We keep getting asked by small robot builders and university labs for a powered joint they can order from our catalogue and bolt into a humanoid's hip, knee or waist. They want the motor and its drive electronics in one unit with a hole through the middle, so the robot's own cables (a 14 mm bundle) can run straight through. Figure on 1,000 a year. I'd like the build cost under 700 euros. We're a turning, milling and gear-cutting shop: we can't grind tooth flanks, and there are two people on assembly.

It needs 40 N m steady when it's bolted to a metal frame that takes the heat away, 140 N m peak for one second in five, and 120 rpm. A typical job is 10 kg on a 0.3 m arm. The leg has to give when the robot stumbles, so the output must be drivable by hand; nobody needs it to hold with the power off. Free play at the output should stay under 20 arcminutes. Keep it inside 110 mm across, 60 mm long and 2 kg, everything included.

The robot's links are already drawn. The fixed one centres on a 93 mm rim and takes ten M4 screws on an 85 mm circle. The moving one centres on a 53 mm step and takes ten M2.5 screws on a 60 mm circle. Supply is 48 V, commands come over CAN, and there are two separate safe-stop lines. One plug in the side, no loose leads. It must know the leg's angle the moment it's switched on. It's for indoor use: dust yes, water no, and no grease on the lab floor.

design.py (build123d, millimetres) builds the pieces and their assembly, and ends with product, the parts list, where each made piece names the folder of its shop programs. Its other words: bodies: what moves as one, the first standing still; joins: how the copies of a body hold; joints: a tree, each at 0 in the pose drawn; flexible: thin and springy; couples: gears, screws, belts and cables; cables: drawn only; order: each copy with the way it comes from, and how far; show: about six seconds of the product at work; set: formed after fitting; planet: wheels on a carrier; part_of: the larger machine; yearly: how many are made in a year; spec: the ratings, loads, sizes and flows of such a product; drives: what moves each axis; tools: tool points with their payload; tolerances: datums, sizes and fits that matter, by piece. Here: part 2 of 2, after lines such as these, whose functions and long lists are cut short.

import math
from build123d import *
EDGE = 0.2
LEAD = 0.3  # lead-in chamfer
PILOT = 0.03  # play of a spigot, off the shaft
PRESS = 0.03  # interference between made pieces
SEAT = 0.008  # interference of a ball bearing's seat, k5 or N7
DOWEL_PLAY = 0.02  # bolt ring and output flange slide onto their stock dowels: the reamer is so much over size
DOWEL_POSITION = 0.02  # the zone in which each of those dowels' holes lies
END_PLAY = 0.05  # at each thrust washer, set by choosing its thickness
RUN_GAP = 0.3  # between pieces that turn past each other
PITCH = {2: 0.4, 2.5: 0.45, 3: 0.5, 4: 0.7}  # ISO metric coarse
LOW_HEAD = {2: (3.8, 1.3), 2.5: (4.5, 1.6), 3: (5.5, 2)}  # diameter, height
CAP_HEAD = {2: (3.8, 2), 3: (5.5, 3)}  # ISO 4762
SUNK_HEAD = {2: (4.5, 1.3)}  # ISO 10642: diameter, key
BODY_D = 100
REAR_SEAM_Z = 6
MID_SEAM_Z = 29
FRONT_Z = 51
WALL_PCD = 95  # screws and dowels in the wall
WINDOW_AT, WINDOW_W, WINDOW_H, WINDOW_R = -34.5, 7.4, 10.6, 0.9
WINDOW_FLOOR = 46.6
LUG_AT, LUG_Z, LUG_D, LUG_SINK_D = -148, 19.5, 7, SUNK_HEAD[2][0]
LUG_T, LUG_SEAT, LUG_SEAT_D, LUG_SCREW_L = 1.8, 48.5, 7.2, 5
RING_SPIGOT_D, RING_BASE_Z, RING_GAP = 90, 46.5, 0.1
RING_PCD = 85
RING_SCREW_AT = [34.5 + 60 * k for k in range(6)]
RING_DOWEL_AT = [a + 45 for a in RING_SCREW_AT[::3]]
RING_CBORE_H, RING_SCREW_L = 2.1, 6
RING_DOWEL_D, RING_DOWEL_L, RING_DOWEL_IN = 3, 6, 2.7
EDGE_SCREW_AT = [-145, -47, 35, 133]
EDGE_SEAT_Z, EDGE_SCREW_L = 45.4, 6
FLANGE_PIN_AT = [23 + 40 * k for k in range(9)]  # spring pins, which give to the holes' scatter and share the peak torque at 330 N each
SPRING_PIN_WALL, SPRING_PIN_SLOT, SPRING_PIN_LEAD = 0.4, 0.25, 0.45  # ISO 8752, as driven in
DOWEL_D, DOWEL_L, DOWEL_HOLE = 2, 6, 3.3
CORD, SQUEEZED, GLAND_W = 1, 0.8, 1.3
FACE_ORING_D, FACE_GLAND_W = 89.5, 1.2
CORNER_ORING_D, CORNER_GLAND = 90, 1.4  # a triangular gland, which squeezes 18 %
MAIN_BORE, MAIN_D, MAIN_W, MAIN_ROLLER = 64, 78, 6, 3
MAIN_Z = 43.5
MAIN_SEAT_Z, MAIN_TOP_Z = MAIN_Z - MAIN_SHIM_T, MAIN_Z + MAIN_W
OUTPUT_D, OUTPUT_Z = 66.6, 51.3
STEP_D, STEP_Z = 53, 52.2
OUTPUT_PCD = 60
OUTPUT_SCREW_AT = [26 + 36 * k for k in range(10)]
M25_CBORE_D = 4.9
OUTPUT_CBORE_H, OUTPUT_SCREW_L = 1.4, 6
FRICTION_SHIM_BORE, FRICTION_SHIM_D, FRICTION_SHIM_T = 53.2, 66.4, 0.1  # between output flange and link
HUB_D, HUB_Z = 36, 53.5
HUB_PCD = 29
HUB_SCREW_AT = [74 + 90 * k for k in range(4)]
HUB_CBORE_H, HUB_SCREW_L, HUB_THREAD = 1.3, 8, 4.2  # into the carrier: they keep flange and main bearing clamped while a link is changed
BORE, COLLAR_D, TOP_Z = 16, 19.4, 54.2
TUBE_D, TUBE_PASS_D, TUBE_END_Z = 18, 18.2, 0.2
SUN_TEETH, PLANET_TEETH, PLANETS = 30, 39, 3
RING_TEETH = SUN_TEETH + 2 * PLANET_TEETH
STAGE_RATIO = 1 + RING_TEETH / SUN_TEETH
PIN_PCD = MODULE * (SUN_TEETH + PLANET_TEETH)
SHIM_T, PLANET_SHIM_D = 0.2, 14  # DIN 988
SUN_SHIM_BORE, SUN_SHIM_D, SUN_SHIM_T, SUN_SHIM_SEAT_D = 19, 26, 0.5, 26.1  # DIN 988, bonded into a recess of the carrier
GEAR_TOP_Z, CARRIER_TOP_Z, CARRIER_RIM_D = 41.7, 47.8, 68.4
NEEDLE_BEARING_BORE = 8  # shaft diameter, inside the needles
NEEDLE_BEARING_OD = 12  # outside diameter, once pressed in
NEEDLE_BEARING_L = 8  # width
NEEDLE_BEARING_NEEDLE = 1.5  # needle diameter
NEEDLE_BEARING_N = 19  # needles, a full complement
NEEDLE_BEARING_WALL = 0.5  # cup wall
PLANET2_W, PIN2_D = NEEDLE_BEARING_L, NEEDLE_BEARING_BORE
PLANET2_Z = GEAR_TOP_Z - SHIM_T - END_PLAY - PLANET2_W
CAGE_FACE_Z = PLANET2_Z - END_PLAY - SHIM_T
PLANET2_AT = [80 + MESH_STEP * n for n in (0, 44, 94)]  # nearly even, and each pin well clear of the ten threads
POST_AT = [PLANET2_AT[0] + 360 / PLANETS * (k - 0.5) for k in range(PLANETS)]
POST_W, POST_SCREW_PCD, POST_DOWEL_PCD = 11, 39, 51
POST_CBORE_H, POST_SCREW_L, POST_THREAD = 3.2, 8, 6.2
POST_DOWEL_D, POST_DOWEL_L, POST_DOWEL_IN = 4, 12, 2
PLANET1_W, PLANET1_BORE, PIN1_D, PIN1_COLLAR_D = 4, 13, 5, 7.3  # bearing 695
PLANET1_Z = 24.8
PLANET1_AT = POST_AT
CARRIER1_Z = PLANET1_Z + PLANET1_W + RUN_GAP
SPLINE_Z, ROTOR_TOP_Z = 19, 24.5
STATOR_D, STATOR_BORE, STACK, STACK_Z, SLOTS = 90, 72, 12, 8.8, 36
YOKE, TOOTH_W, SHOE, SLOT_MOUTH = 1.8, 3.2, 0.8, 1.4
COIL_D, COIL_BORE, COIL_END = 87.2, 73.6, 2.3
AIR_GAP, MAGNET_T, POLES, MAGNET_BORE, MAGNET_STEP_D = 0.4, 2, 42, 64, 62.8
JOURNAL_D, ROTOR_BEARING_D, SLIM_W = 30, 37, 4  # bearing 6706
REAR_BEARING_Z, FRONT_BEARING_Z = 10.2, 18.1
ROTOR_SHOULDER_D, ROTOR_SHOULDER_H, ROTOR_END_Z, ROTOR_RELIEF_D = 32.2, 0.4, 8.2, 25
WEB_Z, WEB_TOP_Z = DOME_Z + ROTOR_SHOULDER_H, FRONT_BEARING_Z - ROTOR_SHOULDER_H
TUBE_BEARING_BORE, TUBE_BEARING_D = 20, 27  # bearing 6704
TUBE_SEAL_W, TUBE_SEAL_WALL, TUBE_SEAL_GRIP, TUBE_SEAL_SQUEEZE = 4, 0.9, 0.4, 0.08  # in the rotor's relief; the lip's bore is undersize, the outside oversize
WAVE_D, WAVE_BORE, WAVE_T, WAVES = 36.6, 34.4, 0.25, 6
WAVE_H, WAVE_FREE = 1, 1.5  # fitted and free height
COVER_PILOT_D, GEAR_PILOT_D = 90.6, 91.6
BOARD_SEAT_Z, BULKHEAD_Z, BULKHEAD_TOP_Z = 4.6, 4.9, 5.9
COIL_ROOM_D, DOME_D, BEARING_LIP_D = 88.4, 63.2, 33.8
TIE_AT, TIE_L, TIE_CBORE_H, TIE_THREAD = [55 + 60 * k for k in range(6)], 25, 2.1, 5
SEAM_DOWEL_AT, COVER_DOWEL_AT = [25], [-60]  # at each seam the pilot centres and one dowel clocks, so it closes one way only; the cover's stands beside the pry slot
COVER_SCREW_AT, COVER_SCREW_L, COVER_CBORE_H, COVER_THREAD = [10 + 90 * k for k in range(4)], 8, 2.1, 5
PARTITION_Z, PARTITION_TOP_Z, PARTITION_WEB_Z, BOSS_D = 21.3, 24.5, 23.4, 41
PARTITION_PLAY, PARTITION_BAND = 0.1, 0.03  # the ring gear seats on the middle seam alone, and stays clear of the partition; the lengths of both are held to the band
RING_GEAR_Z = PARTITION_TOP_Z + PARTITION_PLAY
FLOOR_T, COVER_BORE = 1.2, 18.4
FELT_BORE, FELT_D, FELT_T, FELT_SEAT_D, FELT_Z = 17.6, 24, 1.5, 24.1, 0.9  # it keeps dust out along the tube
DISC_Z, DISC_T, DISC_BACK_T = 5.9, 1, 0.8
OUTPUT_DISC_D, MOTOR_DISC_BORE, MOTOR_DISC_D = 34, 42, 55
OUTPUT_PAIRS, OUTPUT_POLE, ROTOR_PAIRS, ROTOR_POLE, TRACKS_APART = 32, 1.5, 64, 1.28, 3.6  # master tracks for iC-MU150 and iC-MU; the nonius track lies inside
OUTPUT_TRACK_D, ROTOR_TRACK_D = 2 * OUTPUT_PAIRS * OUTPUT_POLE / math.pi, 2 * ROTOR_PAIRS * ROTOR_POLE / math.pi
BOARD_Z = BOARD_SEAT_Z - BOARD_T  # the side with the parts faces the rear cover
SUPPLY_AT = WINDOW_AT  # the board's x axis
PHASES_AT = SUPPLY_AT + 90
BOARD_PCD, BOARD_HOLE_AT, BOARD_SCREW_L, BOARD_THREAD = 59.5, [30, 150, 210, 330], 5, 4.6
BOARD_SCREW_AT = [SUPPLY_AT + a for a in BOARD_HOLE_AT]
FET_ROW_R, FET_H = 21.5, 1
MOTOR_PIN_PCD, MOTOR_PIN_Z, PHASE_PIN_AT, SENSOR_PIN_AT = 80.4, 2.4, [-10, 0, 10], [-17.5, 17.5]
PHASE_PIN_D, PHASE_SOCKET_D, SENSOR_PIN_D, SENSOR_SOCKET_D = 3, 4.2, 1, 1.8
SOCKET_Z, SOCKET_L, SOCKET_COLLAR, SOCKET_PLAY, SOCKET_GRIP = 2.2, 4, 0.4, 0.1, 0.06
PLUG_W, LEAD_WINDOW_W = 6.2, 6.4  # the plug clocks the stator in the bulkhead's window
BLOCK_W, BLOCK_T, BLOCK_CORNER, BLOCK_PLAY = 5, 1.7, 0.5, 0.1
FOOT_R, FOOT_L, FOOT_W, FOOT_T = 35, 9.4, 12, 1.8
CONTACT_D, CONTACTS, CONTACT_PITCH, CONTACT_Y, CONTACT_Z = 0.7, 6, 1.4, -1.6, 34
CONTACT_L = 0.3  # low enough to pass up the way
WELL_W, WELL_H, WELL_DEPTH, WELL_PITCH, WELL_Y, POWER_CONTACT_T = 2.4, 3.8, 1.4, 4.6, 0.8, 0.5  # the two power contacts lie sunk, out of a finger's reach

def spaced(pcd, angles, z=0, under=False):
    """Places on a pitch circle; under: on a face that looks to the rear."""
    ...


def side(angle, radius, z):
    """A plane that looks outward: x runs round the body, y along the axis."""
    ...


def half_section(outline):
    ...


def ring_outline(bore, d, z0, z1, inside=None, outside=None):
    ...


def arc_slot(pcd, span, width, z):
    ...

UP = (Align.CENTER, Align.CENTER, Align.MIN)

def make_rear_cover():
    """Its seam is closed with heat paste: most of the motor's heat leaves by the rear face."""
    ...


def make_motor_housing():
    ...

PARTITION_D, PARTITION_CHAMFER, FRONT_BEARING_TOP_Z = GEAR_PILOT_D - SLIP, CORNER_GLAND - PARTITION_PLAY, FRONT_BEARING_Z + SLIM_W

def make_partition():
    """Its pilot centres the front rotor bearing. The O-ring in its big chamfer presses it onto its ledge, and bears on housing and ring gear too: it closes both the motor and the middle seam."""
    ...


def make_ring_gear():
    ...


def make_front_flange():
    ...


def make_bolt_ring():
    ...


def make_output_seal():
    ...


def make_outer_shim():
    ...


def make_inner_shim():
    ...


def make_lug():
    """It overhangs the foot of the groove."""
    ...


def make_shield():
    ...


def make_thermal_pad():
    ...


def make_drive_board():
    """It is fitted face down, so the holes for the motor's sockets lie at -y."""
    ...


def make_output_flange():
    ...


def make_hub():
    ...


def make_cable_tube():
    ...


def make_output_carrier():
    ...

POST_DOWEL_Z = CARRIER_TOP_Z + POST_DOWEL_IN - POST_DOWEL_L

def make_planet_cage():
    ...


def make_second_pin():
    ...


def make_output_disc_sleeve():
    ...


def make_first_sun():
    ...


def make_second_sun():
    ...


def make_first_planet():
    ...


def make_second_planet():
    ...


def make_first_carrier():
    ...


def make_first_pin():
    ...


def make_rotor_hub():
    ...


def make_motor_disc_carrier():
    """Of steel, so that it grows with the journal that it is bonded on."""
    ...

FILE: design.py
# Bought parts, each around its own origin

def stator_slots(mouths):
    with BuildSketch() as sketch:
        Circle(STATOR_D / 2 - YOKE)
        Circle(STATOR_BORE / 2 + SHOE, mode=Mode.SUBTRACT)
        with PolarLocations(STATOR_BORE / 2, SLOTS):
            Rectangle(STATOR_D - STATOR_BORE, TOOTH_W, mode=Mode.SUBTRACT)
        if mouths:
            with PolarLocations(STATOR_BORE / 2, SLOTS, 180 / SLOTS):
                Rectangle(3 * SHOE, SLOT_MOUTH)
    return sketch.sketch


def make_stator_stack():
    with BuildPart() as stack:
        revolve(half_section(ring_outline(STATOR_BORE, STATOR_D, 0, STACK, LEAD, EDGE)), Axis.Z)
        extrude(stator_slots(True), STACK, dir=(0, 0, 1), mode=Mode.SUBTRACT)
    return stack.part


def make_stator_windings():
    with BuildPart() as windings:
        for z, way in ((0, -1), (STACK, 1)):
            top = z + way * COIL_END
            revolve(half_section([(COIL_BORE, z), (COIL_D, z), (COIL_D, top, SHOE / 2), (COIL_BORE, top, SHOE / 2)]), Axis.Z)
            with Locations((0, 0, top)):
                with PolarLocations((COIL_D + COIL_BORE) / 4, SLOTS, 180 / SLOTS):
                    Box(COIL_D - COIL_BORE, LEAD, 2 * COIL_END - SHOE, mode=Mode.SUBTRACT)  # between the coils
        extrude(stator_slots(False), STACK, dir=(0, 0, 1))
    return windings.part


COIL_Z = STACK_Z - COIL_END


def make_lead_plug():
    """It is moulded onto the potted coils, and has a well round each pin."""
    with BuildPart() as plug:
        extrude(arc_slot(MOTOR_PIN_PCD, SENSOR_PIN_AT, PLUG_W, 0), COIL_Z - BULKHEAD_Z, dir=(0, 0, 1))
        for angles, socket_d in ((PHASE_PIN_AT, PHASE_SOCKET_D), (SENSOR_PIN_AT, SENSOR_SOCKET_D)):
            with Locations(*spaced(MOTOR_PIN_PCD, angles)):
                Hole(socket_d / 2 + RUN_GAP)
    return plug.part


def motor_pin(d):
    with BuildPart() as pin:
        revolve(half_section([(0, 0), (d, 0, LEAD), (d, COIL_Z - MOTOR_PIN_Z), (0, COIL_Z - MOTOR_PIN_Z)]), Axis.Z)
    return pin.part


def pin_socket(pin_d, d):
    """Its collar lies on the board. The spring lamellae are drawn as one waist, as they lie on the pin"""
    mouth, waist, collar_z = pin_d + 2 * EDGE, pin_d - SOCKET_GRIP, BOARD_Z - SOCKET_Z
    collar = [(d, collar_z - SOCKET_COLLAR), (d + 2 * SOCKET_COLLAR, collar_z - SOCKET_COLLAR), (d + 2 * SOCKET_COLLAR, collar_z), (d, collar_z)]
    with BuildPart() as socket:
        revolve(half_section([(mouth, 0), (d, 0), *collar, (d, SOCKET_L), (mouth, SOCKET_L), (waist, 0.75 * SOCKET_L), (waist, 0.25 * SOCKET_L)]), Axis.Z)
    return socket.part


def make_magnet_rotor():
    d, step = STATOR_BORE - 2 * AIR_GAP, WEB_TOP_Z - STACK_Z
    with BuildPart() as rotor:
        revolve(half_section([(MAGNET_BORE, 0, LEAD), (d, 0), (d, STACK, LEAD), (MAGNET_STEP_D, STACK), (MAGNET_STEP_D, step), (MAGNET_BORE, step)]), Axis.Z)
        with PolarLocations(d / 2, POLES):
            Box(2 * MAGNET_T, 0.5, STACK, align=UP, mode=Mode.SUBTRACT)  # between the magnets
    return rotor.part


MAIN_PITCH = (MAIN_BORE + MAIN_D) / 2
MAIN_VEE = MAIN_ROLLER / math.sqrt(2)


def make_main_outer_ring():
    land, mid = MAIN_PITCH + 2 * SQUEEZED, MAIN_W / 2
    with BuildPart() as ring:
        revolve(half_section([(land, 0), (MAIN_D, 0, LEAD), (MAIN_D, MAIN_W, LEAD), (land, MAIN_W), (land, mid + MAIN_VEE - SQUEEZED), (MAIN_PITCH + 2 * MAIN_VEE, mid), (land, mid - MAIN_VEE + SQUEEZED)]), Axis.Z)
    return ring.part


def make_main_inner_ring():
    """The row of crossed rollers is drawn as one ridge on this ring, between the two seals"""
    land, lip, mid, vee = MAIN_PITCH - 2 * SQUEEZED, MAIN_PITCH + 2 * SQUEEZED - EDGE, MAIN_W / 2, MAIN_VEE - SEAT
    half = [(land, 0), (land, EDGE), (lip, EDGE), (lip, SQUEEZED), (land, SQUEEZED), (land, mid - vee + SQUEEZED), (MAIN_PITCH, mid - vee)]
    with BuildPart() as ring:
        revolve(half_section([(MAIN_BORE, 0, LEAD), *half, (MAIN_PITCH + 2 * vee, mid), *((d, MAIN_W - z) for d, z in half[::-1]), (MAIN_BORE, MAIN_W, LEAD)]), Axis.Z)
    return ring.part


def ball_bearing_ring(bore, d, width, outer):
    """The row of balls and the two seals are drawn on the outer ring"""
    pitch, section = (bore + d) / 2, (d - bore) / 2
    inner_land, outer_land, ball = bore + 0.65 * section, d - 0.65 * section, 0.26 * section
    with BuildPart() as ring:
        if outer:
            revolve(half_section(ring_outline(outer_land, d, 0, width, outside=LEAD)), Axis.Z)
            for z in (EDGE, width - 2 * EDGE):
                revolve(half_section(ring_outline(inner_land + EDGE, outer_land, z, z + EDGE)), Axis.Z)
        else:
            revolve(half_section(ring_outline(bore, inner_land, 0, width, inside=LEAD)), Axis.Z)
        with Locations((0, 0, width / 2)):
            Torus(pitch / 2, ball if outer else ball + PILOT, mode=Mode.ADD if outer else Mode.SUBTRACT)
    return ring.part


def make_rotor_bearing_outer():
    return ball_bearing_ring(JOURNAL_D, ROTOR_BEARING_D, SLIM_W, True)


def make_rotor_bearing_inner():
    return ball_bearing_ring(JOURNAL_D, ROTOR_BEARING_D, SLIM_W, False)


def make_tube_bearing_outer():
    return ball_bearing_ring(TUBE_BEARING_BORE, TUBE_BEARING_D, SLIM_W, True)


def make_tube_bearing_inner():
    return ball_bearing_ring(TUBE_BEARING_BORE, TUBE_BEARING_D, SLIM_W, False)


def make_planet_bearing_outer():
    return ball_bearing_ring(PIN1_D, PLANET1_BORE, PLANET1_W, True)


def make_planet_bearing_inner():
    return ball_bearing_ring(PIN1_D, PLANET1_BORE, PLANET1_W, False)


def make_needle_bearing_cup():
    with BuildPart() as cup:
        Cylinder(NEEDLE_BEARING_OD / 2, NEEDLE_BEARING_L)
        fillet(cup.edges().filter_by(GeomType.CIRCLE), 0.8 * NEEDLE_BEARING_WALL)  # drawn and rolled over
        Cylinder(NEEDLE_BEARING_OD / 2 - NEEDLE_BEARING_WALL, NEEDLE_BEARING_L - 2 * NEEDLE_BEARING_WALL, mode=Mode.SUBTRACT)
        Cylinder(NEEDLE_BEARING_BORE / 2 + 0.2 * NEEDLE_BEARING_NEEDLE, NEEDLE_BEARING_L, mode=Mode.SUBTRACT)  # the lips keep the needles in
    return Pos(0, 0, NEEDLE_BEARING_L / 2) * cup.part


def make_needle_bearing_needles():
    middle, room = (NEEDLE_BEARING_BORE + NEEDLE_BEARING_NEEDLE) / 2, NEEDLE_BEARING_L - 2 * NEEDLE_BEARING_WALL
    with BuildPart() as needles:
        Cylinder(middle + 0.2 * NEEDLE_BEARING_NEEDLE, room / 2)
        Cylinder(middle - 0.2 * NEEDLE_BEARING_NEEDLE, room, mode=Mode.SUBTRACT)
        with PolarLocations(middle, NEEDLE_BEARING_N):
            Cylinder(NEEDLE_BEARING_NEEDLE / 2 - 0.01, room - 0.2)
    return Pos(0, 0, NEEDLE_BEARING_L / 2) * needles.part


def make_wave_washer():
    wave = (WAVE_H - WAVE_T) / 2
    rim = lambda d: Edge.make_spline([(d / 2 * math.cos(a), d / 2 * math.sin(a), wave + wave * math.cos(WAVES * a)) for a in (math.radians(5 * k) for k in range(72))], periodic=True)
    with BuildPart() as washer:
        extrude(Face.make_surface_from_curves(rim(WAVE_BORE), rim(WAVE_D)), WAVE_T, dir=(0, 0, 1))
    return washer.part


def make_friction_shim():
    """Its holes are as wide as the flange's counterbores, so the output screws come out past it."""
    with BuildPart() as shim:
        with BuildSketch():
            Circle(FRICTION_SHIM_D / 2)
            Circle(FRICTION_SHIM_BORE / 2, mode=Mode.SUBTRACT)
            with Locations(*spaced(OUTPUT_PCD, OUTPUT_SCREW_AT)):
                Circle(M25_CBORE_D / 2, mode=Mode.SUBTRACT)
        extrude(amount=FRICTION_SHIM_T)
    return shim.part


def make_tube_seal():
    """Its lip leans toward the gears."""
    d, wall, width, lip = ROTOR_RELIEF_D + TUBE_SEAL_SQUEEZE, TUBE_SEAL_WALL, TUBE_SEAL_W, TUBE_D - TUBE_SEAL_GRIP
    root = lip + 2 * wall
    with BuildPart() as seal:
        revolve(half_section([(root, 0), (d, 0, EDGE), (d, width, LEAD), (d - 2 * wall, width), (d - 2 * wall, wall), (root + wall, wall), (lip + wall, width - wall), (lip, width - wall - LEAD)]), Axis.Z)
    return seal.part


def flat_ring(bore, d, thickness):
    with BuildPart() as ring:
        revolve(half_section(ring_outline(bore, d, 0, thickness)), Axis.Z)
    return ring.part


def o_ring(bore):
    with BuildPart() as ring:
        Torus((bore + CORD) / 2, CORD / 2)
    return ring.part


def dowel(d, length):
    with BuildPart() as pin:
        revolve(half_section([(0, 0), (d, 0, EDGE), (d, length, EDGE), (0, length)]), Axis.Z)
    return pin.part


def make_spring_pin():
    """Its slot looks the way of the load."""
    d, bore, end = DOWEL_D + PRESS, DOWEL_D - 2 * SPRING_PIN_WALL, DOWEL_D - 2 * EDGE
    with BuildPart() as pin:
        revolve(half_section([(bore, 0), (end, 0), (d, SPRING_PIN_LEAD), (d, DOWEL_L - SPRING_PIN_LEAD), (end, DOWEL_L), (bore, DOWEL_L)]), Axis.Z)
        Box(SPRING_PIN_SLOT, d, DOWEL_L, align=(Align.CENTER, Align.MAX, Align.MIN), mode=Mode.SUBTRACT)
    return pin.part


def screw_shank(d, length):
    return [(0, -length), (d, -length, PITCH[d] / 2), (d, 0)]


def cap_screw(d, length):
    head, height = CAP_HEAD[d]
    with BuildPart() as screw:
        revolve(half_section([*screw_shank(d, length), (head, 0), (head, height, d / 10), (0, height)]), Axis.Z)
        with BuildSketch(Plane.XY.offset(height)):
            RegularPolygon((d - 0.5) / 2, 6, major_radius=False)
        extrude(amount=-0.55 * height, mode=Mode.SUBTRACT)
    return screw.part


def low_head_screw(d, length):
    """With a hexalobular socket to ISO 10664."""
    head, height = LOW_HEAD[d]
    points = {2: 1.75, 2.5: 2.4, 3: 2.8}[d]  # T6, T8, T10
    with BuildPart() as screw:
        revolve(half_section([*screw_shank(d, length), (head, 0), (head, height), (0, height)]), Axis.Z)
        fillet(screw.edges().group_by(Axis.Z)[-1], head / 10)
        with BuildSketch(Plane.XY.offset(height)):
            Circle(points / 2)
            with PolarLocations(0.54 * points, 6):
                Circle(0.18 * points, mode=Mode.SUBTRACT)
        extrude(amount=-0.7 * height, mode=Mode.SUBTRACT)
    return screw.part


def countersunk_screw(d, length):
    head, key = SUNK_HEAD[d]
    with BuildPart() as screw:
        revolve(half_section([*screw_shank(d, length)[:2], (d, (d - head) / 2), (head, 0), (0, 0)]), Axis.Z)
        with BuildSketch():
            RegularPolygon(key / 2, 6, major_radius=False)
        extrude(amount=-0.7 * key, mode=Mode.SUBTRACT)
    return screw.part


BLOCK_BACK_R = WINDOW_FLOOR + BLOCK_PLAY
BLOCK_FACE_R, FOOT_Z, BLOCK_TOP_Z = BLOCK_BACK_R + BLOCK_T, BOARD_Z - FOOT_T, MID_SEAM_Z + WINDOW_H - EDGE
WELLS = [Pos(WELL_Y, 0) * place for place in GridLocations(0, WELL_PITCH, 1, 2)]


def make_contact_block():
    """A moulding round two bus bars and six signal strips. Its x runs outward; the window's floor backs it against the plug."""
    with BuildPart() as block:
        with BuildSketch(Plane.XY.offset(FOOT_Z)):
            with Locations((BLOCK_BACK_R + BLOCK_T / 2, 0)):
                RectangleRounded(BLOCK_T, BLOCK_W, BLOCK_CORNER)
        extrude(amount=BLOCK_TOP_Z - FOOT_Z)
        chamfer(block.edges().group_by(Axis.Z)[-1], LEAD)
        with Locations((FOOT_R, 0, FOOT_Z)):
            Box(FOOT_L, FOOT_W, FOOT_T, align=(Align.MIN, Align.CENTER, Align.MIN))
            Box(BLOCK_BACK_R + BLOCK_T / 2 - FOOT_R, BLOCK_W, FOOT_T, align=(Align.MIN, Align.CENTER, Align.MIN))
        with BuildSketch(side(0, BLOCK_FACE_R, CONTACT_Z)):
            with Locations(*WELLS):
                Rectangle(WELL_W, WELL_H)
        extrude(amount=-WELL_DEPTH, mode=Mode.SUBTRACT)
    return block.part


def make_contact():
    with BuildPart() as contact:
        Cylinder(CONTACT_D / 2, CONTACT_L, align=UP)
        fillet(contact.edges().sort_by(Axis.Z)[-1], EDGE)
    return contact.part


def make_power_contact():
    with BuildPart() as contact:
        Box(WELL_W - EDGE, WELL_H - EDGE, POWER_CONTACT_T, align=UP)
    return contact.part


if __name__ == "__main__":
    level = lambda z, angle=0: Pos(0, 0, z) * Rot(0, 0, angle)
    block_face, lug_seat = side(WINDOW_AT, BLOCK_FACE_R, CONTACT_Z).location, side(LUG_AT, LUG_SEAT, LUG_Z).location
    first_planets, second_planets = spaced(PIN_PCD, PLANET1_AT, PLANET1_Z), spaced(PIN_PCD, PLANET2_AT, PLANET2_Z)
    in_mesh = [place * Rot(0, 0, (PLANET2_AT[0] - a) * RING_TEETH / PLANET_TEETH) for place, a in zip(second_planets, PLANET2_AT)]
    rotor_bearings = [level(REAR_BEARING_Z), level(FRONT_BEARING_Z)]
    wall_dowels = spaced(WALL_PCD, SEAM_DOWEL_AT, MID_SEAM_Z - DOWEL_L / 2) + spaced(WALL_PCD, COVER_DOWEL_AT, REAR_SEAM_Z - DOWEL_L / 2)
    motor_pins = lambda angles, z: spaced(MOTOR_PIN_PCD, [PHASES_AT + a for a in angles], z)
    copies = lambda places, piece: [place * piece for place in places]
    assembly = Compound(children=[
        Location() * make_motor_housing(),  # Motor housing-1
        Location() * make_rear_cover(),  # Rear cover-1
        Location() * make_partition(),  # Partition-1
        Location() * make_ring_gear(),  # Ring gear-1
        Location() * make_front_flange(),  # Front flange-1
        Location() * make_bolt_ring(),  # Bolt ring-1
        Location() * make_output_seal(),  # Output seal-1
        level(MAIN_SEAT_Z) * make_outer_shim(),  # Outer shim-1
        level(MAIN_SEAT_Z) * make_inner_shim(),  # Inner shim-1
        lug_seat * make_lug(),  # Lug-1
        level(BULKHEAD_TOP_Z, PHASES_AT) * make_shield(),  # Shield-1
        level(FLOOR_T, PHASES_AT) * Pos(FET_ROW_R, 0) * make_thermal_pad(),  # Thermal pad-1
        level(BOARD_SEAT_Z, SUPPLY_AT) * Rot(180, 0, 0) * make_drive_board(),  # Drive board-1
        Location() * make_output_flange(),  # Output flange-1
        Location() * make_hub(),  # Hub-1
        Location() * make_cable_tube(),  # Cable tube-1
        Location() * make_output_carrier(),  # Output carrier-1
        Location() * make_planet_cage(),  # Planet cage-1
        Location() * make_output_disc_sleeve(),  # Output disc sleeve-1
        *copies(spaced(PIN_PCD, PLANET2_AT, CAGE_FACE_Z), make_second_pin()),  # Second pin
        *copies(in_mesh, make_second_planet()),  # Second planet
        level(CARRIER1_Z, PLANET2_AT[0]) * make_second_sun(),  # Second sun-1
        level(CARRIER1_Z, PLANET1_AT[0]) * make_first_carrier(),  # First carrier-1
        *copies(first_planets, make_first_pin()),  # First pin
        *copies(first_planets, make_first_planet()),  # First planet
        level(SPLINE_Z, PLANET1_AT[0]) * make_first_sun(),  # First sun-1
        level(0, PLANET1_AT[0]) * make_rotor_hub(),  # Rotor hub-1
        Location() * make_motor_disc_carrier(),  # Motor disc carrier-1
        level(STACK_Z, PHASES_AT) * make_stator_stack(),  # Stator stack-1
        level(STACK_Z, PHASES_AT) * make_stator_windings(),  # Stator windings-1
        level(BULKHEAD_Z, PHASES_AT) * make_lead_plug(),  # Lead plug-1
        *copies(motor_pins(PHASE_PIN_AT, MOTOR_PIN_Z), motor_pin(PHASE_PIN_D)),  # Phase pin
        *copies(motor_pins(SENSOR_PIN_AT, MOTOR_PIN_Z), motor_pin(SENSOR_PIN_D)),  # Sensor pin
        level(STACK_Z) * make_magnet_rotor(),  # Magnet rotor-1
        level(MAIN_Z) * make_main_outer_ring(),  # Main bearing outer ring-1
        level(MAIN_Z) * make_main_inner_ring(),  # Main bearing inner ring-1
        *copies(rotor_bearings, make_rotor_bearing_outer()),  # Rotor bearing outer ring
        *copies(rotor_bearings, make_rotor_bearing_inner()),  # Rotor bearing inner ring
        level(ROTOR_END_Z) * make_tube_bearing_outer(),  # Tube bearing outer ring-1
        level(ROTOR_END_Z) * make_tube_bearing_inner(),  # Tube bearing inner ring-1
        *copies(first_planets, make_planet_bearing_outer()),  # Planet bearing outer ring
        *copies(first_planets, make_planet_bearing_inner()),  # Planet bearing inner ring
        *copies(second_planets, make_needle_bearing_cup()),  # Needle bearing cup
        *copies(second_planets, make_needle_bearing_needles()),  # Needle bearing needles
        *copies(spaced(PIN_PCD, PLANET2_AT, CAGE_FACE_Z) + spaced(PIN_PCD, PLANET2_AT, GEAR_TOP_Z - SHIM_T), flat_ring(PIN2_D + END_PLAY, PLANET_SHIM_D, SHIM_T)),  # Planet thrust washer
        level(GEAR_TOP_Z - SHIM_T) * flat_ring(SUN_SHIM_BORE + END_PLAY, SUN_SHIM_D, SUN_SHIM_T),  # Sun thrust washer-1
        level(REAR_BEARING_Z - WAVE_H) * make_wave_washer(),  # Wave washer-1
        level(OUTPUT_Z) * make_friction_shim(),  # Friction shim-1
        level(DISC_Z) * flat_ring(MOTOR_DISC_BORE, MOTOR_DISC_D, DISC_T),  # Motor encoder disc-1
        level(DISC_Z) * flat_ring(TUBE_BEARING_BORE, OUTPUT_DISC_D, DISC_T),  # Output encoder disc-1
        level(GEAR_TOP_Z + SQUEEZED / 2) * o_ring(FACE_ORING_D),  # Flange O-ring-1
        level(RING_GEAR_Z - SQUEEZED / 2) * o_ring(CORNER_ORING_D),  # Partition O-ring-1
        level(RING_BASE_Z - GLAND_W / 2) * o_ring(MAIN_D),  # Bearing O-ring-1
        level(CARRIER_TOP_Z + GLAND_W / 2) * o_ring(TUBE_D),  # Tube O-ring-1
        level(SPLINE_Z - TUBE_SEAL_W) * make_tube_seal(),  # Tube seal-1
        level(FELT_Z) * flat_ring(FELT_BORE, FELT_D, FELT_T),  # Felt ring-1
        level(0, WINDOW_AT) * make_contact_block(),  # Contact block-1
        *copies([block_face * Pos(CONTACT_Y, 0) * place for place in GridLocations(0, CONTACT_PITCH, 1, CONTACTS)], make_contact()),  # Contact
        *copies([block_face * Pos(0, 0, -WELL_DEPTH) * place for place in WELLS], make_power_contact()),  # Power contact
        *copies(motor_pins(PHASE_PIN_AT, SOCKET_Z), pin_socket(PHASE_PIN_D, PHASE_SOCKET_D)),  # Board socket
        *copies(motor_pins(SENSOR_PIN_AT, SOCKET_Z), pin_socket(SENSOR_PIN_D, SENSOR_SOCKET_D)),  # Sensor socket
        *copies(spaced(WALL_PCD, FLANGE_PIN_AT, GEAR_TOP_Z - DOWEL_L / 2), make_spring_pin()),  # Flange pin
        *copies(wall_dowels, dowel(DOWEL_D, DOWEL_L)),  # Wall dowel
        *copies(spaced(RING_PCD, RING_DOWEL_AT, RING_BASE_Z + RING_DOWEL_IN - RING_DOWEL_L), dowel(RING_DOWEL_D, RING_DOWEL_L)),  # Ring dowel
        *copies(spaced(POST_DOWEL_PCD, POST_AT, POST_DOWEL_Z), dowel(POST_DOWEL_D, POST_DOWEL_L)),  # Carrier dowel
        *copies(spaced(RING_PCD, RING_SCREW_AT, FRONT_Z - RING_CBORE_H), low_head_screw(3, RING_SCREW_L)),  # Ring screw
        *copies(spaced(OUTPUT_PCD, OUTPUT_SCREW_AT, OUTPUT_Z - OUTPUT_CBORE_H), low_head_screw(2.5, OUTPUT_SCREW_L)),  # Output screw
        *copies(spaced(HUB_PCD, HUB_SCREW_AT, HUB_Z - HUB_CBORE_H), low_head_screw(2, HUB_SCREW_L)),  # Hub screw
        *copies(spaced(WALL_PCD, EDGE_SCREW_AT, EDGE_SEAT_Z), low_head_screw(2, EDGE_SCREW_L)),  # Edge screw
        lug_seat * Pos(0, 0, LUG_T) * countersunk_screw(2, LUG_SCREW_L),  # Lug screw-1

        *copies(spaced(BOARD_PCD, BOARD_SCREW_AT, BOARD_Z, under=True), low_head_screw(2, BOARD_SCREW_L)),  # Board screw
        *copies(spaced(POST_SCREW_PCD, POST_AT, CARRIER_TOP_Z - POST_CBORE_H), cap_screw(3, POST_SCREW_L)),  # Cage screw
        *copies(spaced(WALL_PCD, TIE_AT, REAR_SEAM_Z + TIE_CBORE_H, under=True), cap_screw(2, TIE_L)),  # Tie screw
        *copies(spaced(WALL_PCD, COVER_SCREW_AT, COVER_CBORE_H, under=True), cap_screw(2, COVER_SCREW_L)),  # Cover screw
    ])


# The product

def each(name, count, first=1):
    return [f"{name}-{k}" for k in range(first, first + count)]


def made(folder, material, finish):
    return {"folder": folder, "material": material, "finish": finish}


def bought(name, material, finish, grams):
    return {"bought": name, "material": material, "finish": finish, "grams": grams}


def low_head(d, length, finish="blackened steel"):
    thread = {"male": True, "d": d, "pitch": PITCH[d], "from": [0, 0, 0], "to": [0, 0, -length]}
    return {"bought": f"low head hexalobular socket screw M{d}x{length}, 10.9, with a locking and sealing patch", "material": "steel", "finish": finish, "threads": [thread]}


def dowelled(pcd, angles, d, z):
    """Reamed holes, each named by the point of its axis at the level z."""
    points = [[round(c, 3) for c in place.position] for place in spaced(pcd, angles, z)]
    return {"general": "ISO 2768-mK", "features": [{"at": point, "d": d, "size": "H7", "position": DOWEL_POSITION} for point in points]}


def put(names, way, travel=60):
    return {"put": [names] if isinstance(names, str) else names, "from": way, "travel": travel}


def outward(angle):
    return list(side(angle, 1, 0).z_dir)


FRONT, REAR = [0, 0, 1], [0, 0, -1]

# No stock motor or crossed roller bearing fits between bore, screw circles and wall.
MOTOR = "frameless torque motor 90 x 12, bore 64, made to order, 48 V, 2.1 N m at 11 A, 7.2 N m peak at 42 A, class H, with thermistor and plug pins"
MAIN_BEARING = "crossed roller bearing 64 x 78 x 6, made to order, sealed, static 7.7 kN"
ROTOR_BEARING = "ball bearing 6706-2RS, 30 x 37 x 4"
TUBE_BEARING = "ball bearing 6704-ZZ, 20 x 27 x 4"
PLANET_BEARING = "ball bearing 695-ZZ C3, 5 x 13 x 4"  # both rings are pressed, so it has the larger clearance
NEEDLE_BEARING = "full complement drawn cup needle bearing HN0808, 8 x 12 x 8, static 6.7 kN"
CONNECTOR = "riser connector with 2 power contacts of 30 A on bus bars and 6 signal contacts, made to order"
DARK, BLACK = "#45464b anodised aluminium", "#1e1e20 anodised aluminium"
STAGES = range(1, PLANETS + 1)
SOCKETS = each("Board socket", len(PHASE_PIN_AT)) + each("Sensor socket", len(SENSOR_PIN_AT))

product = {
    "name": "Hollow shaft rotary joint actuator",
    "yearly": 1000,
    "part_of": "humanoid robot",
    "pieces": {  # bars and tubes of 42CrMo4 and 420 are bought quenched and tempered
        "Motor housing": made("motor_housing", "aluminium 6061-T6", DARK),
        "Rear cover": made("rear_cover", "aluminium 6061-T6", "aluminium"),
        "Partition": made("partition", "aluminium 6061-T6", "aluminium"),
        "Ring gear": made("ring_gear", "alloy steel 42CrMo4", "#4a4b50 blackened steel"),
        "Front flange": made("front_flange", "stainless steel 420", "stainless steel"),
        "Bolt ring": made("bolt_ring", "stainless steel 420", "stainless steel"),
        "Output seal": {**made("output_seal", "PTFE", "#a8a6a3 plastic"), "flexible": True},
        "Outer shim": made("outer_shim", "spring steel", "ground steel"),
        "Inner shim": made("inner_shim", "spring steel", "ground steel"),
        "Lug": made("lug", "aluminium 6061-T6", DARK),
        "Shield": made("shield", "galvanised steel DX51D", "zinc steel"),
        "Thermal pad": made("thermal_pad", "silicone", "#7fa8d0 rubber"),
        "Drive board": made("drive_board", "FR4", "green"),
        "Output flange": made("output_flange", "aluminium 7075-T6", BLACK),
        "Hub": made("hub", "stainless steel 303", "stainless steel"),
        "Cable tube": made("cable_tube", "stainless steel 304", "stainless steel"),
        "Output carrier": made("output_carrier", "alloy steel 42CrMo4", "steel"),
        "Planet cage": made("planet_cage", "aluminium 7075-T6", "aluminium"),
        "Output disc sleeve": made("output_disc_sleeve", "aluminium 6061-T6", "aluminium"),
        "Second pin": made("second_pin", "bearing steel 100Cr6", "ground steel"),
        "Second planet": made("second_planet", "case-hardening steel 16MnCr5", "steel"),
        "Second sun": made("second_sun", "case-hardening steel 16MnCr5", "steel"),
        "First carrier": made("first_carrier", "alloy steel 42CrMo4", "steel"),
        "First pin": {**made("first_pin", "cold-heading steel C10C", "steel"), "set": True},
        "First planet": made("first_planet", "case-hardening steel 16MnCr5", "steel"),
        "First sun": made("first_sun", "case-hardening steel 16MnCr5", "steel"),
        "Rotor hub": made("rotor_hub", "alloy steel 42CrMo4", "steel"),
        "Motor disc carrier": made("motor_disc_carrier", "steel C45", "steel"),
        "Stator stack": bought(MOTOR, "laminated silicon steel", "steel", 125),
        "Stator windings": bought(MOTOR, "copper, potted", "copper", 105),
        "Lead plug": bought(MOTOR, "PPS plastic", "black plastic", 0.2),
        "Phase pin": bought(MOTOR, "copper", "gold", 0.25),
        "Sensor pin": bought(MOTOR, "brass", "gold", 0.03),
        "Magnet rotor": bought(MOTOR, "steel ring with neodymium magnets", "nickel", 68),
        "Main bearing outer ring": bought(MAIN_BEARING, "bearing steel", "ground steel", 28),
        "Main bearing inner ring": bought(MAIN_BEARING, "bearing steel", "ground steel", 37),
        "Rotor bearing outer ring": bought(ROTOR_BEARING, "bearing steel", "steel", 5),
        "Rotor bearing inner ring": bought(ROTOR_BEARING, "bearing steel", "steel", 3),
        "Tube bearing outer ring": bought(TUBE_BEARING, "bearing steel", "steel", 3.8),
        "Tube bearing inner ring": bought(TUBE_BEARING, "bearing steel", "steel", 2.1),
        "Planet bearing outer ring": {"bought": PLANET_BEARING, "material": "bearing steel", "finish": "steel"},
        "Planet bearing inner ring": {"bought": PLANET_BEARING, "material": "bearing steel", "finish": "steel"},
        "Needle bearing cup": bought(NEEDLE_BEARING, "case-hardened sheet steel", "bright steel", 1.49),
        "Needle bearing needles": bought(NEEDLE_BEARING, "bearing steel 100Cr6", "bright steel", 1.79),
        "Planet thrust washer": bought("shim ring 8 x 14 x 0.2, hardened steel, DIN 988", "spring steel", "steel", 0.16),
        "Sun thrust washer": bought("shim ring 19 x 26 x 0.5, hardened steel, DIN 988", "spring steel", "steel", 0.97),
        "Wave washer": {**bought(f"wave spring washer for bearing 6706, {WAVE_D} x {WAVE_BORE} x {WAVE_T}, {WAVES} waves, free height {WAVE_FREE}, 23 N", "spring steel", "bright steel", 0.25), "flexible": True},
        "Friction shim": bought(f"diamond-coated friction shim {FRICTION_SHIM_BORE} x {FRICTION_SHIM_D} x {FRICTION_SHIM_T}, with ten holes, made to order", "spring steel", "nickel", 0.8),
        "Motor encoder disc": bought(f"magnetic encoder disc {MOTOR_DISC_BORE} x {MOTOR_DISC_D} x {DISC_T} for iC-MU, {ROTOR_PAIRS} pole pairs on d{ROTOR_TRACK_D:.2f}, with nonius track", "ferrite on steel", "#4a3a30 plastic", 5.2),
        "Output encoder disc": bought(f"magnetic encoder disc {TUBE_BEARING_BORE} x {OUTPUT_DISC_D} x {DISC_T} for iC-MU150, {OUTPUT_PAIRS} pole pairs on d{OUTPUT_TRACK_D:.2f}, with nonius track", "ferrite on steel", "#4a3a30 plastic", 3.1),
        "Flange O-ring": {"bought": "ORING 89.5x1", "material": "rubber FKM"},
        "Partition O-ring": {"bought": "ORING 90x1", "material": "rubber FKM"},
        "Bearing O-ring": {"bought": "ORING 78x1", "material": "rubber FKM"},
        "Tube O-ring": {"bought": "ORING 18x1", "material": "rubber FKM"},
        "Tube seal": bought("rotary shaft seal 18 x 25 x 4, without spring, low friction, FKM", "rubber FKM", "#5a3a2a rubber", 1.3),
        "Felt ring": bought(f"wool felt washer {FELT_BORE} x {FELT_D} x {FELT_T}, self-adhesive", "felt", "grey felt", 0.1),
        "Contact block": bought(CONNECTOR, "LCP plastic", "black plastic", 1.6),
        "Contact": {"bought": CONNECTOR, "material": "brass", "finish": "gold"},
        "Power contact": {"bought": CONNECTOR, "material": "copper", "finish": "gold"},
        "Board socket": bought("lamella socket for a 3 mm pin, to solder into a board, 60 A", "copper alloy", "gold", 0.25),
        "Sensor socket": bought("pin receptacle for a 1 mm pin, to solder into a board, 5 A", "brass", "gold", 0.06),
        "Flange pin": {**bought("slotted spring pin ISO 8752 2 x 6, heavy duty, 2.82 kN", "spring steel", "blackened steel", 0.09), "flexible": True},
        "Wall dowel": bought("hardened dowel pin 2 m6 x 6, steel, ISO 8734", "hardened steel, 60 HRC", "ground steel", 0.15),
        "Ring dowel": bought("hardened dowel pin 3 m6 x 6, steel, ISO 8734", "hardened steel, 60 HRC", "ground steel", 0.33),
        "Carrier dowel": bought("hardened dowel pin 4 m6 x 12, steel, ISO 8734", "hardened steel, 60 HRC", "ground steel", 1.17),
        "Ring screw": low_head(3, RING_SCREW_L),
        "Output screw": low_head(2.5, OUTPUT_SCREW_L),
        "Hub screw": low_head(2, HUB_SCREW_L),
        "Edge screw": low_head(2, EDGE_SCREW_L, "nickel"),
        "Board screw": low_head(2, BOARD_SCREW_L),
        # These four are set with threadlocker.
        "Lug screw": {"bought": f"ISO10642 M2x{LUG_SCREW_L}", "finish": "blackened steel"},
        "Cage screw": {"bought": f"ISO4762 M3x{POST_SCREW_L}", "finish": "blackened steel"},
        "Tie screw": {"bought": f"ISO4762 M2x{TIE_L}", "finish": "blackened steel"},
        "Cover screw": {"bought": f"ISO4762 M2x{COVER_SCREW_L}", "finish": "blackened steel"},
    },
    "tolerances": {
        "Output carrier": dowelled(POST_DOWEL_PCD, POST_AT, POST_DOWEL_D, CARRIER_TOP_Z - 1),
        "Output flange": dowelled(POST_DOWEL_PCD, POST_AT, POST_DOWEL_D + DOWEL_PLAY, CARRIER_TOP_Z + 1),
        "Front flange": dowelled(RING_PCD, RING_DOWEL_AT, RING_DOWEL_D, RING_BASE_Z - 1),
        "Bolt ring": dowelled(RING_PCD, RING_DOWEL_AT, RING_DOWEL_D + DOWEL_PLAY, RING_BASE_Z + 1),
        "Motor housing": {"general": "ISO 2768-mK", "features": [{"at": [0, 0, PARTITION_TOP_Z], "d": GEAR_PILOT_D, "size": "H7"}]},
        "Partition": {
            "general": "ISO 2768-mK", "datums": [[STATOR_D / 2, 0, PARTITION_Z], [PARTITION_D / 2, 0, PARTITION_Z + 1]],
            "features": [{"at": [PARTITION_D / 2, 0, PARTITION_Z + 1], "size": "h6"}, {"at": [COIL_ROOM_D / 2, 0, PARTITION_TOP_Z], "place": PARTITION_BAND}],
        },
        "Ring gear": {
            "general": "ISO 2768-mK", "datums": [[WALL_PCD / 2, 0, MID_SEAM_Z], [(GEAR_PILOT_D - PILOT) / 2, 0, MID_SEAM_Z - 1], list(spaced(WALL_PCD, SEAM_DOWEL_AT, MID_SEAM_Z + 1)[0].position)],
            "features": [{"at": [STATOR_D / 2, 0, RING_GEAR_Z], "place": PARTITION_BAND}],
        },
        "together": [["Output carrier", "Planet cage"]],  # screwed up and reamed through both for dowels and planet pins; they stay a pair
    },
    "bodies": {  # needles and thrust washers creep round at their own speed, and stand with the output
        "frame": ["Motor housing-1"],
        "output": [
            "Output flange-1", "Hub-1", "Cable tube-1", "Output carrier-1", "Planet cage-1", "Output disc sleeve-1", "Output encoder disc-1", "Main bearing inner ring-1", "Tube bearing inner ring-1", "Tube O-ring-1",
            *each("Second pin", PLANETS), *each("Needle bearing needles", PLANETS), *each("Planet thrust washer", 2 * PLANETS), "Sun thrust washer-1", "Inner shim-1", "Friction shim-1",
            *each("Carrier dowel", PLANETS), *each("Cage screw", PLANETS), *each("Output screw", len(OUTPUT_SCREW_AT)), *each("Hub screw", len(HUB_SCREW_AT)),
        ],
        "first carrier": ["First carrier-1", "Second sun-1", *each("First pin", PLANETS), *each("Planet bearing inner ring", PLANETS)],
        "rotor": ["Rotor hub-1", "Magnet rotor-1", "First sun-1", "Motor disc carrier-1", "Motor encoder disc-1", "Tube bearing outer ring-1", "Tube seal-1", *each("Rotor bearing inner ring", 2)],
        **{f"first planet {k}": [f"First planet-{k}", f"Planet bearing outer ring-{k}"] for k in STAGES},
        **{f"second planet {k}": [f"Second planet-{k}", f"Needle bearing cup-{k}"] for k in STAGES},
    },
    "joins": [
        ["Stator stack-1", "Motor housing-1", "glue"],
        ["Shield-1", "Motor housing-1", "glue"],
        ["Magnet rotor-1", "Rotor hub-1", "glue"],
        ["First sun-1", "Rotor hub-1", "glue"],
        ["Second sun-1", "First carrier-1", "press"],
        ["Cable tube-1", "Hub-1", "glue"],
        ["Output flange-1", "Output carrier-1", "glue"],  # a film of flange sealant, which only keeps the grease in
        ["Friction shim-1", "Output flange-1", "glue"],  # in the three dimples only
        ["Sun thrust washer-1", "Output carrier-1", "glue"],
        ["Motor disc carrier-1", "Rotor hub-1", "glue"],
        ["Motor encoder disc-1", "Motor disc carrier-1", "glue"],
        ["Output disc sleeve-1", "Cable tube-1", "glue"],  # a removable grade, so that the tube can be drawn
        ["Output encoder disc-1", "Output disc sleeve-1", "glue"],
        ["Tube bearing outer ring-1", "Rotor hub-1", "press"],
        ["Tube seal-1", "Rotor hub-1", "press"],
        ["Felt ring-1", "Rear cover-1", "glue"],
        ["Thermal pad-1", "Rear cover-1", "glue"],  # it clings by its own tack
        *[[ring, "Rotor hub-1", "press"] for ring in each("Rotor bearing inner ring", 2)],
        *[[part, "Drive board-1", "solder"] for part in ["Contact block-1", *SOCKETS]],
        *[[f"First pin-{k}", "First carrier-1", "stake"] for k in STAGES],
        *[[f"Planet bearing inner ring-{k}", f"First pin-{k}", "press"] for k in STAGES],
        *[[f"Planet bearing outer ring-{k}", f"First planet-{k}", "press"] for k in STAGES],
        *[[f"Second pin-{k}", "Output carrier-1", "press"] for k in STAGES],
        *[[f"Second pin-{k}", "Planet cage-1", "glue"] for k in STAGES],
        *[[f"Needle bearing cup-{k}", f"Second planet-{k}", "press"] for k in STAGES],
        *[[pin, "Output carrier-1", "press"] for pin in each("Carrier dowel", PLANETS)],  # m6 in H7, drawn size on size
        *[[pin, "Front flange-1", "press"] for pin in each("Ring dowel", 2)],  # m6 in H7, drawn size on size
        *[[pin, "Ring gear-1", "press"] for pin in each("Flange pin", len(FLANGE_PIN_AT))],
    ],
    "joints": [
        *[{"name": name, "type": "hinge", "on": "frame", "moves": name, "at": [0, 0, z], "axis": FRONT} for name, z in (("output", MAIN_Z + MAIN_W / 2), ("first carrier", PLANET2_Z), ("rotor", WEB_Z))],
        *[{"name": f"first planet {k}", "type": "hinge", "on": "first carrier", "moves": f"first planet {k}", "at": list(place.position), "axis": FRONT} for k, place in zip(STAGES, spaced(PIN_PCD, PLANET1_AT, PLANET1_Z + PLANET1_W / 2))],
        *[{"name": f"second planet {k}", "type": "hinge", "on": "output", "moves": f"second planet {k}", "at": list(place.position), "axis": FRONT} for k, place in zip(STAGES, spaced(PIN_PCD, PLANET2_AT, PLANET2_Z + PLANET2_W / 2))],
    ],
    "couples": [
        *[{"follows": f"second planet {k}", "drive": "output", "ratio": -RING_TEETH / PLANET_TEETH, "between": [f"Second planet-{k}", "Ring gear-1"], "planet": True} for k in STAGES],
        {"follows": "first carrier", "drive": "output", "ratio": STAGE_RATIO, "between": ["Second sun-1", "Second planet-1"], "planet": True},
        *[{"follows": f"first planet {k}", "drive": "first carrier", "ratio": -RING_TEETH / PLANET_TEETH, "between": [f"First planet-{k}", "Ring gear-1"], "planet": True} for k in STAGES],
        {"follows": "rotor", "drive": "first carrier", "ratio": STAGE_RATIO, "between": ["First sun-1", "First planet-1"], "planet": True},
    ],
    # 2.1 and 7.2 N m at the motor, times 21.16 at 92 %; 2540 rpm at the motor is 120 rpm at the output, and induces 41 V.
    # The controller allows more than 11 A at the motor for only one second in any five. The rated torque at 100 rpm makes 100 W of heat, which leaves at 0.24 K/W by the rear face and 1 K/W by the bolt ring:
    # with both on a link or plate of 0.5 K/W, the housing stands at 80 C in air of 25 C. On a poorer one the thermistor cuts the torque back.
    "drives": [{"joint": "output", "by": ["Stator stack-1", "Magnet rotor-1"], "rated": 40, "peak": 140, "speed": 720, "brake": False}],
    "tools": [{"on": "Output flange-1", "at": [0, 0, STEP_Z], "payload_kg": 10}],
    # Rails: 48 V from the robot, which has the fuse, limits the inrush and takes the braking energy, through the contact block's bus bars (J1), 11 A rated and 25 A for 1 s;
    #   12 V, 0.3 A from the 100 V step-down converter U9 for the gate drive and U3; 5 V, 0.2 A from U3 for the encoders; 3.3 V, 0.15 A from U4 for controller, CAN and stop logic.
    #   All that stands on the 48 V bears 100 V, and the surge diode D1 clamps at 87 V. Should the supply drop out while braking, the controller brakes in the windings from 58 V on.
    # Motor: bridge Q1 to Q6 and gate driver U2, through the stator's three pins and their 60 A sockets (J2), 11 A rated and 42 A for 1 s.
    # Winding thermistor: the two small pins and their sockets (J3), to the controller U1. Encoders: U7 (rotor) and U8 (output) sit on the board under their discs.
    # Bus and stop: CAN H, CAN L and two isolated 24 V stop inputs, each with its own return, on the six signal contacts.
    #   The first stop input takes the gate driver's enable away, the second its supply; the controller reads both back.
    # There is no brake and no fan, and no loose lead: motor and connector meet the board directly.
    "cables": [],
    "order": [
        {"put": ["Motor housing-1"]},
        put("Shield-1", FRONT),
        put("Wave washer-1", FRONT),
        {"group": "rotor", "steps": [
            {"put": ["Rotor hub-1"]},
            put("First sun-1", FRONT),
            put("Magnet rotor-1", FRONT),
            put(["Rotor bearing outer ring-1", "Rotor bearing inner ring-1"], REAR),
            put(["Rotor bearing outer ring-2", "Rotor bearing inner ring-2"], FRONT),
            put("Tube seal-1", REAR),
            put(["Tube bearing outer ring-1", "Tube bearing inner ring-1"], REAR),
        ]},
        put("@rotor", FRONT),
        # The rotor stands in its bearing, and the stator is in its own seat before its teeth meet the magnets.
        put(["Stator stack-1", "Stator windings-1", "Lead plug-1", *each("Phase pin", len(PHASE_PIN_AT)), *each("Sensor pin", len(SENSOR_PIN_AT))], FRONT),
        put("Partition-1", FRONT),
        put("Partition O-ring-1", FRONT),
        put(each("Wall dowel", len(SEAM_DOWEL_AT)), FRONT),
        {"group": "ring gear", "steps": [{"put": ["Ring gear-1"]}, put(each("Flange pin", len(FLANGE_PIN_AT)), FRONT)]},
        put("@ring gear", FRONT),
        put(each("Tie screw", len(TIE_AT)), REAR),
        *[{"group": f"first planet {k}", "steps": [
            {"put": [f"First planet-{k}"]},
            put([f"Planet bearing outer ring-{k}", f"Planet bearing inner ring-{k}"], FRONT),
        ]} for k in STAGES],
        {"group": "first stage", "steps": [
            {"put": ["First carrier-1"]},
            put("Second sun-1", FRONT),
            put(each("First pin", PLANETS), REAR),
            *[put(f"@first planet {k}", REAR) for k in STAGES],
        ]},
        put("@first stage", FRONT),
        *[{"group": f"second planet {k}", "steps": [
            {"put": [f"Second planet-{k}"]},
            put([f"Needle bearing cup-{k}", f"Needle bearing needles-{k}"], FRONT),
        ]} for k in STAGES],
        {"group": "second stage", "steps": [
            {"put": ["Output carrier-1"]},
            put(each("Carrier dowel", PLANETS), FRONT),
            put(each("Second pin", PLANETS), REAR),
            put("Sun thrust washer-1", REAR),
            put(each("Planet thrust washer", PLANETS, PLANETS + 1), REAR),
            *[put(f"@second planet {k}", REAR) for k in STAGES],
            put(each("Planet thrust washer", PLANETS), REAR),
            put("Planet cage-1", REAR),
            put(each("Cage screw", PLANETS), FRONT),
            put("Inner shim-1", FRONT),
        ]},
        {"group": "front", "steps": [  # on the bench, where each ring of the main bearing can be backed as it goes on
            {"put": ["Front flange-1"]},
            put(each("Ring dowel", len(RING_DOWEL_AT)), FRONT),
            put("Outer shim-1", FRONT),
            put(["Main bearing outer ring-1", "Main bearing inner ring-1"], FRONT),
            put("@second stage", REAR),
            put("Tube O-ring-1", FRONT),
            put("Output flange-1", FRONT),
            put(each("Output screw", len(OUTPUT_SCREW_AT)), FRONT),
            put("Flange O-ring-1", REAR),
        ]},
        put("@front", FRONT),
        put(each("Edge screw", len(EDGE_SCREW_AT)), FRONT),
        put("Bearing O-ring-1", FRONT),
        put("Output seal-1", FRONT),
        put("Bolt ring-1", FRONT),
        put(each("Ring screw", len(RING_SCREW_AT)), FRONT),
        {"group": "tube", "steps": [{"put": ["Hub-1"]}, put("Cable tube-1", FRONT)]},
        put("@tube", FRONT),
        put(each("Hub screw", len(HUB_SCREW_AT)), FRONT),
        {"group": "motor encoder", "steps": [{"put": ["Motor disc carrier-1"]}, put("Motor encoder disc-1", REAR)]},
        put("@motor encoder", REAR),
        {"group": "output encoder", "steps": [{"put": ["Output disc sleeve-1"]}, put("Output encoder disc-1", REAR)]},
        put("@output encoder", REAR),
        {"group": "board", "steps": [
            {"put": ["Drive board-1"]},
            put(SOCKETS, REAR),
            put(["Contact block-1", *each("Contact", CONTACTS), *each("Power contact", len(WELLS))], REAR),
        ]},
        put("@board", REAR),  # the contact block leads up the wall, and the sockets then find the stator's pins; a bead of silicone closes the way
        put(each("Board screw", len(BOARD_SCREW_AT)), REAR),
        put(f"Wall dowel-{len(SEAM_DOWEL_AT) + 1}", REAR),
        {"group": "cover", "steps": [{"put": ["Rear cover-1"]}, put(["Thermal pad-1", "Felt ring-1"], FRONT)]},
        put("@cover", REAR),
        put(each("Cover screw", len(COVER_SCREW_AT)), REAR),
        put("Lug-1", outward(LUG_AT), 15),
        put("Lug screw-1", outward(LUG_AT), 15),
        put("Friction shim-1", FRONT),  # once the joint has been measured, as its diamonds bite properly only once
    ],
    "show": [
        {"move": {"output": 90}, "seconds": 1.2},
        {"move": {"output": -90}, "seconds": 1.8},
        {"move": {"output": 360}, "seconds": 3},
    ],
    "spec": {
        "grams": 1640,
        "size": [BODY_D, BODY_D, TOP_Z],
        "volts": 48,
        "watts": 520,
        # The link is held by ten M2.5 of 12.9 in place of the output screws, reaching 7.4 at most below the flange's face, on a diamond-coated friction shim:
        # 10 x 2 kN x 0.4 x 0.03 m = 240 N m
        "mates": [["Bolt ring-1", f"PCD {RING_PCD}"], ["Output flange-1", f"PCD {OUTPUT_PCD}"]],
        "loads": [{"joint": "output", "newton_metres": 140}],
    },
}
